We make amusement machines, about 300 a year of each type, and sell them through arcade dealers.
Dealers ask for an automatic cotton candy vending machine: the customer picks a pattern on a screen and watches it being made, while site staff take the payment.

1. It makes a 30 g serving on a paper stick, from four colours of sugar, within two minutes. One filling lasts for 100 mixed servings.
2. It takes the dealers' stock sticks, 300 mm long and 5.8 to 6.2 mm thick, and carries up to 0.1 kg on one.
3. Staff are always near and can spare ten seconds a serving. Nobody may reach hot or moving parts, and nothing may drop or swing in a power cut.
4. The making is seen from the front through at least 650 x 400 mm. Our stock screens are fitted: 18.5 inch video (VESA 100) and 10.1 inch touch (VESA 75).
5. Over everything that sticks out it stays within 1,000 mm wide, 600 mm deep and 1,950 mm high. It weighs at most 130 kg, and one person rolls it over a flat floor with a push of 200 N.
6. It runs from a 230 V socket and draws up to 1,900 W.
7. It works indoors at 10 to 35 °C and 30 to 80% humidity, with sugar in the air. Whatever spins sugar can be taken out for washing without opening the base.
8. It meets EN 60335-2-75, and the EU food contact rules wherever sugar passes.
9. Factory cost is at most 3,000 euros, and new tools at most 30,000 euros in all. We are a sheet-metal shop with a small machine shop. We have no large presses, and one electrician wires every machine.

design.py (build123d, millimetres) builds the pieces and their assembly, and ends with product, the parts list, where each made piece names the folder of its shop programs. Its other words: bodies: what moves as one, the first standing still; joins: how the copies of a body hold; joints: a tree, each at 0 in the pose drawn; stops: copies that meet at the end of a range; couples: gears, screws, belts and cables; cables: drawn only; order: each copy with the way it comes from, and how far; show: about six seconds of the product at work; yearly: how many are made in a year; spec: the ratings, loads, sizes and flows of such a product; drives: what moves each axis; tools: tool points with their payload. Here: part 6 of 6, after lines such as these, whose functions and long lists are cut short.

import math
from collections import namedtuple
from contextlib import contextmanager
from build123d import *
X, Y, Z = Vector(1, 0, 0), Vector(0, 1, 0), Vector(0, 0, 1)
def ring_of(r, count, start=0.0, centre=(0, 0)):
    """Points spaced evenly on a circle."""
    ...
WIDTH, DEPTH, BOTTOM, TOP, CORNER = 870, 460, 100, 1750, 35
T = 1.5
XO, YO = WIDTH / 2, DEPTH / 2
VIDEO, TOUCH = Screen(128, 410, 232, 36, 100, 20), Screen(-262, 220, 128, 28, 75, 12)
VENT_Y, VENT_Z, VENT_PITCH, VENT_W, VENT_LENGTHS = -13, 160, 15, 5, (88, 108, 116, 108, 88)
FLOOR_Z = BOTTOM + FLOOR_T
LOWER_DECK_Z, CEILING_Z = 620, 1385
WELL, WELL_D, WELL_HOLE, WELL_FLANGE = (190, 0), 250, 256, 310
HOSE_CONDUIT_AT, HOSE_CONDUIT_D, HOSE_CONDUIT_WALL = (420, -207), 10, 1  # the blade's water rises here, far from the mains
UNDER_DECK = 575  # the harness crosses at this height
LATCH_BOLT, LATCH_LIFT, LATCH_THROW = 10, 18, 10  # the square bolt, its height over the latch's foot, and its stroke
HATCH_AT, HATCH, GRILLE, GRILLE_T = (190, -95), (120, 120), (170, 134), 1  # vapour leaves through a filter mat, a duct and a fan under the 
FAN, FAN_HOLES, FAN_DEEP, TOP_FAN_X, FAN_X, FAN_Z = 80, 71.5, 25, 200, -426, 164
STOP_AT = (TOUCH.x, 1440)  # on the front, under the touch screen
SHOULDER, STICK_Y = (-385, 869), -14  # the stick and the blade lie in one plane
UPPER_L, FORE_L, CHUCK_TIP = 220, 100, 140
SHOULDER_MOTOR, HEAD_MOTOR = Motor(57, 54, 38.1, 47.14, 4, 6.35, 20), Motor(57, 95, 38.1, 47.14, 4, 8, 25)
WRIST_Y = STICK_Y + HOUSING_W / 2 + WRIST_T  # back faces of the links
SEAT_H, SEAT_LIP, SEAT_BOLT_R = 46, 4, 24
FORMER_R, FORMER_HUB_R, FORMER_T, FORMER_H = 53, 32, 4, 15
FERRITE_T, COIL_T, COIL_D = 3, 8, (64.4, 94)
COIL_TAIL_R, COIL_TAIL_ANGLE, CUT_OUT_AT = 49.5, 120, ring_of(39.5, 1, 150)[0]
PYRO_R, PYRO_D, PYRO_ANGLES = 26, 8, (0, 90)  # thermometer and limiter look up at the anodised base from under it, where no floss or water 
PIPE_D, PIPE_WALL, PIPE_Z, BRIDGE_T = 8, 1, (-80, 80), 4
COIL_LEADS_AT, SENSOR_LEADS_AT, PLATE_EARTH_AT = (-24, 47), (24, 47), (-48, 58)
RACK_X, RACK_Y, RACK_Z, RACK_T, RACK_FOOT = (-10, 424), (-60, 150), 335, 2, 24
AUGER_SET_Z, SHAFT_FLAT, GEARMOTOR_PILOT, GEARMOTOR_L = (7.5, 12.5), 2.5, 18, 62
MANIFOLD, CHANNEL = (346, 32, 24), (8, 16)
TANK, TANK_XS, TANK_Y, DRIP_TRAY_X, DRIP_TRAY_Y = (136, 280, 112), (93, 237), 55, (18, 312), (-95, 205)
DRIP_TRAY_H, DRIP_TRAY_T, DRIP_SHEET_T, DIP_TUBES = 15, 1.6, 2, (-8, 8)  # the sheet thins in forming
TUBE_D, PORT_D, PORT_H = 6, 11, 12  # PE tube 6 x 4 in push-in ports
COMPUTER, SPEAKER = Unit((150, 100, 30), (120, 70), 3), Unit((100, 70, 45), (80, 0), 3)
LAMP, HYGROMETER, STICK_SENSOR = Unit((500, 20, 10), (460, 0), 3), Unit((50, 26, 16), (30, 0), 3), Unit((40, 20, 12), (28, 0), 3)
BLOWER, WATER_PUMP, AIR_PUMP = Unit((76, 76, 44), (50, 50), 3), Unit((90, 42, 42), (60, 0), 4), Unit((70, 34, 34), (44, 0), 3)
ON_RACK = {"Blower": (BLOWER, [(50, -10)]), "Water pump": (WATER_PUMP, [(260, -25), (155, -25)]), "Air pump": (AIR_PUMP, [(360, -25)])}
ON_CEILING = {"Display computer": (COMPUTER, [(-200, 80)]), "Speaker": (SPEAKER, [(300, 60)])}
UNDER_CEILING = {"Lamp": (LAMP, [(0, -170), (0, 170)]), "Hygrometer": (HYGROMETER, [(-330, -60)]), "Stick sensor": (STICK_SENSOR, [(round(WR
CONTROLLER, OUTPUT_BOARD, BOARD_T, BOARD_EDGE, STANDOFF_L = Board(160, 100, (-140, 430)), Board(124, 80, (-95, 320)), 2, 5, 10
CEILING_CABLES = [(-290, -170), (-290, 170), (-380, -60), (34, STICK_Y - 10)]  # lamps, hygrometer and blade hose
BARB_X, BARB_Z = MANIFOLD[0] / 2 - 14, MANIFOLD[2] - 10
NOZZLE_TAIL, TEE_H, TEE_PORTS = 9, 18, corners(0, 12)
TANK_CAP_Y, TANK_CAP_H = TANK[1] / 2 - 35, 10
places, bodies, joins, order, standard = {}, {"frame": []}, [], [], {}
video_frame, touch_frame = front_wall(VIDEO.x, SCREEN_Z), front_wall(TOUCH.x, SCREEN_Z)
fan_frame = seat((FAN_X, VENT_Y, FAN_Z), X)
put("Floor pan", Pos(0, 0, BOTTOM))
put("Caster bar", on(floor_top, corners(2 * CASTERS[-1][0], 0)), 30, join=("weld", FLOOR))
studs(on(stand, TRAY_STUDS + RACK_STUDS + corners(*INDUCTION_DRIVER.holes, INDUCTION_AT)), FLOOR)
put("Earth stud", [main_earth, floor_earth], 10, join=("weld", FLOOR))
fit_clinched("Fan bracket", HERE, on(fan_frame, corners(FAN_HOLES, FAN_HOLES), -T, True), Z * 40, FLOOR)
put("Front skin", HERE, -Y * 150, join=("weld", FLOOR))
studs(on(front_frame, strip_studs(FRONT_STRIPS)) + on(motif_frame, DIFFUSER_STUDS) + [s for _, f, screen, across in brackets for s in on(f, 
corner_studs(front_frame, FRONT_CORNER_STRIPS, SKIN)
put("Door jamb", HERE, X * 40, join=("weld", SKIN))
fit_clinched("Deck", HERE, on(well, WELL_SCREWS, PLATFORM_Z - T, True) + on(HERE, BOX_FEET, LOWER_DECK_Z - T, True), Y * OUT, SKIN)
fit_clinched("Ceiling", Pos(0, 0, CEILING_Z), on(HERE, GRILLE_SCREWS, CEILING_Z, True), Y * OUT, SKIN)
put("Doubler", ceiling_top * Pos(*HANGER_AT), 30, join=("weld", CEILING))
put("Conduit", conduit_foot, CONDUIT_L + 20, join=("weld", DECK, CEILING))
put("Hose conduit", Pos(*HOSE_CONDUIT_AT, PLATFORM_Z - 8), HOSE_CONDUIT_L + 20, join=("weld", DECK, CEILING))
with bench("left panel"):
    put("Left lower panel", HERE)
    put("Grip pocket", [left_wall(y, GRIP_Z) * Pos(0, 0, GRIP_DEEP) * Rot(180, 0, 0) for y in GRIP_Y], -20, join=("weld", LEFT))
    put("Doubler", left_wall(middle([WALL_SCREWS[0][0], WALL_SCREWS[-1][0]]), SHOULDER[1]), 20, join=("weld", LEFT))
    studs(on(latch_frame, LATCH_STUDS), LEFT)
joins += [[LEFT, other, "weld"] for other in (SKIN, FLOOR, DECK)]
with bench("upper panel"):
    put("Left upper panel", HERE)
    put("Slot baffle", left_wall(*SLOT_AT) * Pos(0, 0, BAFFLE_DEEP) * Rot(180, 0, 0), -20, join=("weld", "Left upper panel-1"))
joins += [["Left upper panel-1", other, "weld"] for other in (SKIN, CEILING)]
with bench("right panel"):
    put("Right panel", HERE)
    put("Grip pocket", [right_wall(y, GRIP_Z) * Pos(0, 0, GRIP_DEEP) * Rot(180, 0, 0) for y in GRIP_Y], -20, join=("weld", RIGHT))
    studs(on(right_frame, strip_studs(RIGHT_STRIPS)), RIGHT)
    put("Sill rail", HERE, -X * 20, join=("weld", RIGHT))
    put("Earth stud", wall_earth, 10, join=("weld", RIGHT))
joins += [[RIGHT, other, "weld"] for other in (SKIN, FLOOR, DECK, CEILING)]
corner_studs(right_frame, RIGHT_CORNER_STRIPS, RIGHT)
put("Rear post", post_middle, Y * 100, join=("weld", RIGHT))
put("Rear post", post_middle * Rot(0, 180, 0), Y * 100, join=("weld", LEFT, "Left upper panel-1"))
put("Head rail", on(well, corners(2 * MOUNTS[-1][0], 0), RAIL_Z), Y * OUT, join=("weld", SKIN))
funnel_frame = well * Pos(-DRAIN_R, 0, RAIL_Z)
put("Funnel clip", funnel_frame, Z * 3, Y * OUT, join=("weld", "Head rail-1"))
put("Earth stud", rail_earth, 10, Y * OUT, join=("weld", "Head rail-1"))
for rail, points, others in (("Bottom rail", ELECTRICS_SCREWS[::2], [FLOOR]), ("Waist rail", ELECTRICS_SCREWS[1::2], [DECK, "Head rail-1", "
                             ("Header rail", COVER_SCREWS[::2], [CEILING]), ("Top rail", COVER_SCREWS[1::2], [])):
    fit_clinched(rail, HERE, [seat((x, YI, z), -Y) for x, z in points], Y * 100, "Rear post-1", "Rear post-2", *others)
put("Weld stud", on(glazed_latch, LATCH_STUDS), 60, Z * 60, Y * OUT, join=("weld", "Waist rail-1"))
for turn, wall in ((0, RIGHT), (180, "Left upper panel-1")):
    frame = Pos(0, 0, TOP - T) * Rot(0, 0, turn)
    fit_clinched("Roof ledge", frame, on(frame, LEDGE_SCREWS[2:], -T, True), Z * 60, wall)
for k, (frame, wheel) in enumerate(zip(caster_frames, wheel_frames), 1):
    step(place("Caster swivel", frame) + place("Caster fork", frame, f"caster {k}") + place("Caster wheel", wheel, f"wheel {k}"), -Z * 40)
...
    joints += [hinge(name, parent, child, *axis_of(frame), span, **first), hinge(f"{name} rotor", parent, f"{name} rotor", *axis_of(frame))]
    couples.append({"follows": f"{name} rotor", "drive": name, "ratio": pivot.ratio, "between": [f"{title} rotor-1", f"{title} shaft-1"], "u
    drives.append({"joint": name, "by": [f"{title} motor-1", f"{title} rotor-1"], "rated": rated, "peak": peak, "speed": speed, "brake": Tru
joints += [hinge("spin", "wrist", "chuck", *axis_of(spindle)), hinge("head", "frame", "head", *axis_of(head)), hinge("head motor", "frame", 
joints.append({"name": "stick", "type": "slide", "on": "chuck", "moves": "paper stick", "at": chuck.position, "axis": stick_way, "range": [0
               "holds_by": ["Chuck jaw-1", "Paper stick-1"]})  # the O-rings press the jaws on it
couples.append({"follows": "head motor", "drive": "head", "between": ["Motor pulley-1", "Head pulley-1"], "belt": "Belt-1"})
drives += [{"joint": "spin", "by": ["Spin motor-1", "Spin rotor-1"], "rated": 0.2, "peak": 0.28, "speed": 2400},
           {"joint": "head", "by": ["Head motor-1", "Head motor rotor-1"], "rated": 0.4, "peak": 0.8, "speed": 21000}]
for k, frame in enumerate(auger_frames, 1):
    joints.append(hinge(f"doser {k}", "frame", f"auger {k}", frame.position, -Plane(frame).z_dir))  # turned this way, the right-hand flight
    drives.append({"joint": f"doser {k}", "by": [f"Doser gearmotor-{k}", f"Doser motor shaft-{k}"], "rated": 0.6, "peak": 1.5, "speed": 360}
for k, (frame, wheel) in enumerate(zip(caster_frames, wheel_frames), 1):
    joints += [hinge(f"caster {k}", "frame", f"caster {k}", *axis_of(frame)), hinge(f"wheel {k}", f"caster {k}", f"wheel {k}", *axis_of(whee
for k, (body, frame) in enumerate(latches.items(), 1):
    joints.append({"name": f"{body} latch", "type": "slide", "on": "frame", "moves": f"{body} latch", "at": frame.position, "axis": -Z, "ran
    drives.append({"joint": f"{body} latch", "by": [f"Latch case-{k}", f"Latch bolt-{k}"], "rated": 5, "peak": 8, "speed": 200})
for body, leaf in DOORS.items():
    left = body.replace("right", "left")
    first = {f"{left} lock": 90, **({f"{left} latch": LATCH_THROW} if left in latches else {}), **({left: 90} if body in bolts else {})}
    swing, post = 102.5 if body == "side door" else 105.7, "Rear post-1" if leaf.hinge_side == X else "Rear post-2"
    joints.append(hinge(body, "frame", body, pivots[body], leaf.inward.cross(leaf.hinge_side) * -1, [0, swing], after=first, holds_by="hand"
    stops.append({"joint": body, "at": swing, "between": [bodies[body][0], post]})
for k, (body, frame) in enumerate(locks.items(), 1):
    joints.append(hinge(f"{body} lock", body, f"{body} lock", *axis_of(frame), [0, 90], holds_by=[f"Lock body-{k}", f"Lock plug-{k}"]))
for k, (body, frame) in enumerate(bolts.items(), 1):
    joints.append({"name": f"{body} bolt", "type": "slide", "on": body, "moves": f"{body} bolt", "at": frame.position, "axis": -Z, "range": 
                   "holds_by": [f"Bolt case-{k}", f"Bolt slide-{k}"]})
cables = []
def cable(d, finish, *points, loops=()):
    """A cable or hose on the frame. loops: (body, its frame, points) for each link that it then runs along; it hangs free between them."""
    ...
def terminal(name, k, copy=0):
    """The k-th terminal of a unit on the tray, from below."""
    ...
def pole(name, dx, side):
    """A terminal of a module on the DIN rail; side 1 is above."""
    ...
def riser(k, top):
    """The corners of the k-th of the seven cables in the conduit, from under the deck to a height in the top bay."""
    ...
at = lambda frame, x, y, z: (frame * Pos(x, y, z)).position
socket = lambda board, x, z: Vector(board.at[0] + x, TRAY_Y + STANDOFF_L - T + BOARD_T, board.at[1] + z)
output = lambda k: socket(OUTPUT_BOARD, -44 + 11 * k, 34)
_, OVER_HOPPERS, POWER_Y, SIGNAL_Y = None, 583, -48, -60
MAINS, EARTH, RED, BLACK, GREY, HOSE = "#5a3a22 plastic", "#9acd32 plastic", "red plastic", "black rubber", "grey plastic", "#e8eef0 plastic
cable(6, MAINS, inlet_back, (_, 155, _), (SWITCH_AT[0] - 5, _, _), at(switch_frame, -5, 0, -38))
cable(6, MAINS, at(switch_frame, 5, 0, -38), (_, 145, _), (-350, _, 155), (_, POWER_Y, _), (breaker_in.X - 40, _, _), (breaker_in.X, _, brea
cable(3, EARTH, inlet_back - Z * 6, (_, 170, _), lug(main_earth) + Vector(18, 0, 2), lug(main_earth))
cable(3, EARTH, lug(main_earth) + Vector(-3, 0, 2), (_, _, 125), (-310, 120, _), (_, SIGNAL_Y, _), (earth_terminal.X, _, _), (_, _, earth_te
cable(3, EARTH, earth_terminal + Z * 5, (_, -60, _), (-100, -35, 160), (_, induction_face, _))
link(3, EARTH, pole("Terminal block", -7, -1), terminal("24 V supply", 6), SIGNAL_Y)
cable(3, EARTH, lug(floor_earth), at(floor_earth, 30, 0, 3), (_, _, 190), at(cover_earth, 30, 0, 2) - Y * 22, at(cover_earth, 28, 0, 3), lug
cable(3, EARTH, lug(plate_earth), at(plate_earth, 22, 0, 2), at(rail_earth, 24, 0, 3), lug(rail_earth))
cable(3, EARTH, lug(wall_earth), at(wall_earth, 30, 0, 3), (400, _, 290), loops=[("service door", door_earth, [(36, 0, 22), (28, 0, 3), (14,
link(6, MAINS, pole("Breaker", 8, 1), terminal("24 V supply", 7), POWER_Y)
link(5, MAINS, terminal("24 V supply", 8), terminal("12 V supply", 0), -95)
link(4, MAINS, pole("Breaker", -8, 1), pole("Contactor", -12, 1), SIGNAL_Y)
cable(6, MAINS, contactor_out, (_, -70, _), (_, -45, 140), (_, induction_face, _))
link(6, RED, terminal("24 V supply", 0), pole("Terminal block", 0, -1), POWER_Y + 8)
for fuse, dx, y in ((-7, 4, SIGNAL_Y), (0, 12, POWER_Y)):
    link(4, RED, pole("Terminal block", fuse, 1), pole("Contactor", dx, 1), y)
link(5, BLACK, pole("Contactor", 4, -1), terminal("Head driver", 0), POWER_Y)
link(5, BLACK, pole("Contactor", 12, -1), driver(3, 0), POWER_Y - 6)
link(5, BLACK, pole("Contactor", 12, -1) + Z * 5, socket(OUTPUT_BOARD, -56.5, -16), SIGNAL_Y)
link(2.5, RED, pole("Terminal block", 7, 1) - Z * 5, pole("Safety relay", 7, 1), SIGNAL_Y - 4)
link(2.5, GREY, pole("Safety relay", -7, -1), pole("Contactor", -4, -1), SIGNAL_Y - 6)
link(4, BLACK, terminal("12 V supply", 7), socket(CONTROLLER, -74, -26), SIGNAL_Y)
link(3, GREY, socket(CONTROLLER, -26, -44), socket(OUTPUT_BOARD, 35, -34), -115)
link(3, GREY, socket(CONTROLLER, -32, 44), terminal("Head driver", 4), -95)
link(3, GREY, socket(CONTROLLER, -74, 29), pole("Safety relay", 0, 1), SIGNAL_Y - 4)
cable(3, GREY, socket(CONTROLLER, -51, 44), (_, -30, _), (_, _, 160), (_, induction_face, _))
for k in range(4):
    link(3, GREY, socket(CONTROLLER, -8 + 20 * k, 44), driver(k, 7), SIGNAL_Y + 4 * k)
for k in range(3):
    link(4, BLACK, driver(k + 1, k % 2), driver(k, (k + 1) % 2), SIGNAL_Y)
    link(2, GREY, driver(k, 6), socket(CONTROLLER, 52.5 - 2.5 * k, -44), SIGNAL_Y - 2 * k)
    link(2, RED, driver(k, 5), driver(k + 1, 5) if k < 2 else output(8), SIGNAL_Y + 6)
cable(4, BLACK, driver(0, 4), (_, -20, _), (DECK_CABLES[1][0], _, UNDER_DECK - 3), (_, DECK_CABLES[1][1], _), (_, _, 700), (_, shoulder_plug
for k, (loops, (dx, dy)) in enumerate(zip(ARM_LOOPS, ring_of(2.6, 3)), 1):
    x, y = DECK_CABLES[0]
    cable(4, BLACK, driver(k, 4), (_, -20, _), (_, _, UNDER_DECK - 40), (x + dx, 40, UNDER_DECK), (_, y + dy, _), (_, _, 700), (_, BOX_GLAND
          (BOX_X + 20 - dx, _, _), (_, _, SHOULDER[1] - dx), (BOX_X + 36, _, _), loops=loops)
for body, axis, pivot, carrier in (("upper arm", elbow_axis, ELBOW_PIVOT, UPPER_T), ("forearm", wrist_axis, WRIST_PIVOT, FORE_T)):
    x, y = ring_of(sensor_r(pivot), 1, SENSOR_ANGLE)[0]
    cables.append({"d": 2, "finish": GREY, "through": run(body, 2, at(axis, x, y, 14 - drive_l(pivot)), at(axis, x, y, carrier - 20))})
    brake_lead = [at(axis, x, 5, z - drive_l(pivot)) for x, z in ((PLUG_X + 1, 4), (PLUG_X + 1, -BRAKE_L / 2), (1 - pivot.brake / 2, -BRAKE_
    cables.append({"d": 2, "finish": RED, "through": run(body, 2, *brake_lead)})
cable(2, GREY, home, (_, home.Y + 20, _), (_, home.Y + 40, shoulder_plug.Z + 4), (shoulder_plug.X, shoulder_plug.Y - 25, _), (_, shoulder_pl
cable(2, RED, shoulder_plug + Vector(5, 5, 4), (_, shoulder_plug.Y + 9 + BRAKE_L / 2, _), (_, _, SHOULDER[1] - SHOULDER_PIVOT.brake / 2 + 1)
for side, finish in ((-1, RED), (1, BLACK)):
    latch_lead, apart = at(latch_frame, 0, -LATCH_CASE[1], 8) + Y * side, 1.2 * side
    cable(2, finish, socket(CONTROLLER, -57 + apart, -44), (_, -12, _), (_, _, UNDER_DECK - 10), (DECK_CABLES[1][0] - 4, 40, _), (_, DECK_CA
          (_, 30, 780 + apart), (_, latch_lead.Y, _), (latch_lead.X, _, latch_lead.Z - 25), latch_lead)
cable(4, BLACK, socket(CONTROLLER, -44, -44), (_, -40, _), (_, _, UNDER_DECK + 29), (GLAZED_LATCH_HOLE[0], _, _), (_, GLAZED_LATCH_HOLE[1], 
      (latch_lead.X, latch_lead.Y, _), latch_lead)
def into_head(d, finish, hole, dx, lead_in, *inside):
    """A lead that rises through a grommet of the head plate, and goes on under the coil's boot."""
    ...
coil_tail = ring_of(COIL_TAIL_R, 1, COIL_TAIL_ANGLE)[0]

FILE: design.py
into_head(4, MAINS, COIL_LEADS_AT, 2.5, [(-80, 70, 150), (-55, _, _), (_, _, UNDER_DECK)], (*coil_tail, 30), (*coil_tail, SEAT_H + FORMER_T + FERRITE_T))
into_head(4, MAINS, COIL_LEADS_AT, -2.5, [(-80, 50, 150), (-55, _, _), (_, _, UNDER_DECK - 6)], (*CUT_OUT_AT, 26), (*CUT_OUT_AT, SEAT_H - 10))
for angle, start, dx in zip(PYRO_ANGLES, (socket(CONTROLLER, 2.5, -44), pole("Safety relay", 7, -1)), (2, -2)):
    beside, sensor = (ring_of(PYRO_R + PYRO_D / 2 + out, 1, angle)[0] for out in (5, 0))
    into_head(2, GREY, SENSOR_LEADS_AT, dx, [start, (_, -25 - dx, _), (_, _, UNDER_DECK + 6 + dx)], (*beside, 34), (*beside, SEAT_H + 1.3), (*sensor, SEAT_H + 1.3))
motor_plug = at(head_motor, -8, -7.5, -5 - HEAD_MOTOR.length)
cable(6, BLACK, terminal("Head driver", 2), (_, -25, _), (_, _, motor_plug.Z), (-40, _, _), (60, motor_plug.Y, _), motor_plug)
for k, axis in enumerate(auger_frames):
    can = at(axis, 0, 0, 10 - GEARMOTOR_L) - Z * 16
    cable(4, BLACK, output(k), (_, -20, _), (_, _, 312 + 5 * k), (_, can.Y, _), (can.X, _, _), can)
for k, (channel, name, copy, dx) in enumerate(((4, "Water pump", 0, 25), (5, "Air pump", 0, 20), (6, "Water pump", 1, 20), (7, "Blower", 0, 25))):
    unit, (x, y) = ON_RACK[name][0], ON_RACK[name][1][copy]
    top = RACK_Z + unit.size[2] - 3 * (unit != BLOWER)
    cable(4, BLACK, output(channel), (_, -83 - 2 * k, _), (_, _, 396 + 4 * k), (x + dx, _, _), (_, y, _), (_, _, top))

# Stop circuit, fans, lamps and top bay
TOP_BAY, UNDER_LID = CEILING_Z + 30, CEILING_Z - 12
front_hole, rear_hole, left_hole, hose_hole = CEILING_CABLES
side_switch, left_switch, right_switch, service_switch = (lambda x, y=0, frame=frame: at(frame, x, y, 3.5) for frame, *rest in DOOR_SWITCHES.values())
stop_back = lambda x: at(stop_frame, x, 0, -38)
cable(2.5, GREY, pole("Safety relay", -7, 1), (_, 9, _), (_, _, OVER_HOPPERS + 9), (_, 195, _), (service_switch(0).X + 5, service_switch(0).Y, _), service_switch(-16, 5))
cable(2.5, GREY, service_switch(0, -11), (-90, _, _), (-200, 40, UNDER_DECK), *riser(0, STOP_AT[1] + 20), (-380, -150, _), (stop_back(-5).X, _, _), (_, _, STOP_AT[1]), stop_back(-5))
cable(2.5, GREY, stop_back(5), (_, -130, _), (rear_hole[0] + 2, _, STOP_AT[1] + 30), (_, rear_hole[1], _), (_, _, UNDER_LID), (_, 195, _), (95, _, _), (_, right_switch(0).Y, right_switch(0).Z), right_switch(-16))
cable(2.5, GREY, right_switch(16), left_switch(-16))
cable(2.5, GREY, left_switch(16), (-85, _, _), (_, _, UNDER_LID - 3), (_, 130, _), (-280, _, _), (_, side_switch(0).Y, _), (side_switch(0).X, _, _), side_switch(-16))
cable(2.5, GREY, pole("Safety relay", 0, -1), (_, -34, _), (_, _, UNDER_DECK), *riser(1, TOP_BAY), (left_hole[0] - 1.4, left_hole[1], _), (_, _, 1355), (_, -100, _), (_, _, 1295),
      (side_switch(0).X, side_switch(0).Y, _), side_switch(16))
cable(4, BLACK, pole("Terminal block", 7, 1), (_, -30, _), (-380, _, 240), (FAN_X + 13.5, VENT_Y, _), at(fan_frame, 0, FAN / 2, 13.5))
cable(4, BLACK, pole("Terminal block", 7, 1) + Z * 5, (_, -20, _), (-380, _, 300), (_, _, UNDER_DECK - 20), *riser(2, TOP_BAY + 50), (TOP_FAN_X, 190, _), (_, YO - 12, 1490), at(top_fan, 0, -FAN / 2, 13.5))
cable(4, BLACK, pole("Terminal block", 7, 1) + X * 4, (_, -14, _), (-372, _, 300), (_, _, UNDER_DECK - 20), *riser(6, TOP_BAY + 70), (HATCH_AT[0], 40, _), (_, _, duct_hole.position.Z), (_, HATCH_AT[1] + FAN / 2, _))
computer = lambda x, y: Vector(ON_CEILING["Display computer"][1][0]) + Vector(x, y, CEILING_Z + T + COMPUTER.size[2])
cable(4, BLACK, terminal("12 V supply", 6), (_, -30, _), (-395, _, 380), (_, _, UNDER_DECK - 30), *riser(3, TOP_BAY + 40), (computer(-60, 30).X, computer(-60, 30).Y, _), computer(-60, 30))
cable(3, GREY, socket(CONTROLLER, -74, 16), (_, -30, _), (_, _, UNDER_DECK), *riser(4, TOP_BAY + 30), (computer(-40, 30).X, computer(-40, 30).Y, _), computer(-40, 30))
hygrometer = Vector(*UNDER_CEILING["Hygrometer"][1][0], CEILING_Z - 12) - X * HYGROMETER.size[0] / 2
cable(2.5, GREY, socket(CONTROLLER, 74, 26), (_, 0, _), (_, _, UNDER_DECK), *riser(5, TOP_BAY + 10), (left_hole[0] + 1.4, left_hole[1], _), (_, _, hygrometer.Z), hygrometer)
stick_sensor = Vector(*UNDER_CEILING["Stick sensor"][1][0], CEILING_Z - 6) - Y * STICK_SENSOR.size[1] / 2
cable(2.5, GREY, hygrometer + X * HYGROMETER.size[0], (stick_sensor.X, _, stick_sensor.Z), stick_sensor)
for x, y in (front_hole, rear_hole):
    start = computer(-65, y / 10)
    cable(4, BLACK, start, (_, _, start.Z + 20), (x - 2, y, _), (_, _, CEILING_Z - 28), (x + 55, _, _), (_, _, CEILING_Z - LAMP.size[2]))
for frame, screen, x in ((video_frame, VIDEO, -150), (touch_frame, TOUCH, 90)):
    back = at(frame, x, 60, screen.deep)
    cable(6, BLACK, computer(60 if screen == VIDEO else 20, -35), (_, _, back.Z), (back.X, back.Y + 60, _), back)
speaker = Vector(*ON_CEILING["Speaker"][1][0], TOP_BAY) - X * SPEAKER.size[0] / 2
cable(4, BLACK, computer(60, 20), (_, _, TOP_BAY + 25), (speaker.X - 60, speaker.Y, _), (speaker.X - 30, _, speaker.Z), speaker)
for k, frame in enumerate(box_lamps):
    end = at(frame, -LAMP.size[0] / 2, 0, 5)
    cable(4, BLACK, terminal("12 V supply", 4 + k), (_, -105, _), (-420 - 2 * k, _, _), (_, -150, _), (_, -175, end.Z), (-400, end.Y, _), end)

# The blower carries a dose through the manifold and up the sugar pipe, and the well drains to the waste tank: food-grade silicone hoses, each stretched 1 mm onto its spout.
# Water and air meet at the mist nozzle, and the second pump wets the floss at the blade: PE tube 6 x 4 for 10 bar in push-in ports, all on the side away from the mains.
barb = lambda side: at(manifold_frame, side * BARB_X, -MANIFOLD[1] / 2 - 20, BARB_Z)
port = lambda name, side, copy=0: Vector(*ON_RACK[name][1][copy], RACK_Z + ON_RACK[name][0].size[2] + PORT_H) + Vector(-ON_RACK[name][0].size[0] / 3, side * ON_RACK[name][0].size[1] / 4)
blower_mouth = Vector(*ON_RACK["Blower"][1][0], RACK_Z) + Vector(-23, -45, 28)
tank_mouth = lambda k, dx=0: Vector(TANK_XS[k] + dx, TANK_Y + TANK_CAP_Y, FLOOR_Z + DRIP_TRAY_T + TANK[2] + TANK_CAP_H + PORT_H)
cable(12, HOSE, blower_mouth, (_, -120, _), (barb(-1).X, _, 245), (_, -55, _), (_, -5, barb(-1).Z), barb(-1))
cable(10, HOSE, barb(1), (_, -115, _), (_, _, 450), (WELL[0], _, _), (_, 0, _), at(head, 0, 0, PIPE_Z[0]))
for copy, dx in enumerate(DIP_TUBES[::-1]):
    inlet = port("Water pump", -1, copy)
    cable(TUBE_D, HOSE, tank_mouth(1, dx), (_, _, 268), (inlet.X, -100, _), (_, _, 425), (_, inlet.Y, _), inlet)
for pump, point in zip(("Water pump", "Air pump"), TEE_PORTS):
    mouth = at(mist_tee, *point, TEE_H + PORT_H)
    cable(TUBE_D, HOSE, port(pump, 1), (_, _, 480), (mouth.X, mouth.Y, 560), mouth)
cable(TUBE_D, HOSE, port("Water pump", 1, 1), (_, _, 475), (_, -160, _), (380, _, _), (*HOSE_CONDUIT_AT, 600), (_, _, TOP_BAY + 15), (380, -175, _), (110, _, _), (*hose_hole, _), (_, _, CEILING_Z - 14),
      at(blade_inlet, 0, 0, 24), at(blade_inlet, 0, 0, 2 + PORT_H))
cable(12, HOSE, at(funnel_frame, 0, 0, T - 20), (_, _, 520), (TANK_XS[0], -105, 450), (_, _, 305), (_, tank_mouth(0).Y, 285), tank_mouth(0))

show = [{"light": True, "move": {"shoulder": 31, "elbow": -53, "wrist": -68, "head": 720, "doser 1": 180}, "seconds": 1.3},
        {"move": {"spin": 720, "head": 2160, "doser 1": 540, "doser 2": 180}, "seconds": 1.2, "steady": True},
        {"move": {"shoulder": 24, "elbow": -78, "wrist": -18, "spin": 1260, "head": 3240, "doser 3": 360, "doser 4": 360}, "seconds": 1.1},
        {"move": {"shoulder": 90, "elbow": -89, "wrist": -66, "spin": 1620, "head": 3600}, "seconds": 1.5},
        {"move": {"shoulder": 96, "elbow": -92, "wrist": -70, "spin": 1800}, "seconds": 0.6},
        {"move": {"shoulder": 0, "elbow": 0, "wrist": 0, "side door lock": 90}, "seconds": 1.7},
        {"move": {"side door latch": LATCH_THROW}, "seconds": 0.1},
        {"move": {"side door": 70}, "seconds": 0.7}]

product = {
    "name": "Automatic cotton candy vending machine",
    "yearly": 300,
    "pieces": pieces,
    "bodies": bodies,
    "joins": joins,
    "joints": joints,
    "stops": stops,
    "couples": couples,
    "drives": drives,
    "tools": [{"on": "Chuck-1", "at": (wrist_frame * Pos(CHUCK_TIP, 0, WRIST_Y - STICK_Y)).position, "payload_kg": 0.1}],
    "cables": cables,
    "order": order,
    "show": show,
    "spec": {"size": [WIDTH, None, TOP], "grams": 115000, "volts": 230, "watts": 1900, "hot": {"Heated ring-1": 180},
             "flows": [{"of": "air", "bar": 0.05, "in": barb(-1) + Y, "out": barb(1) + Y, "bore": 6}]},
}
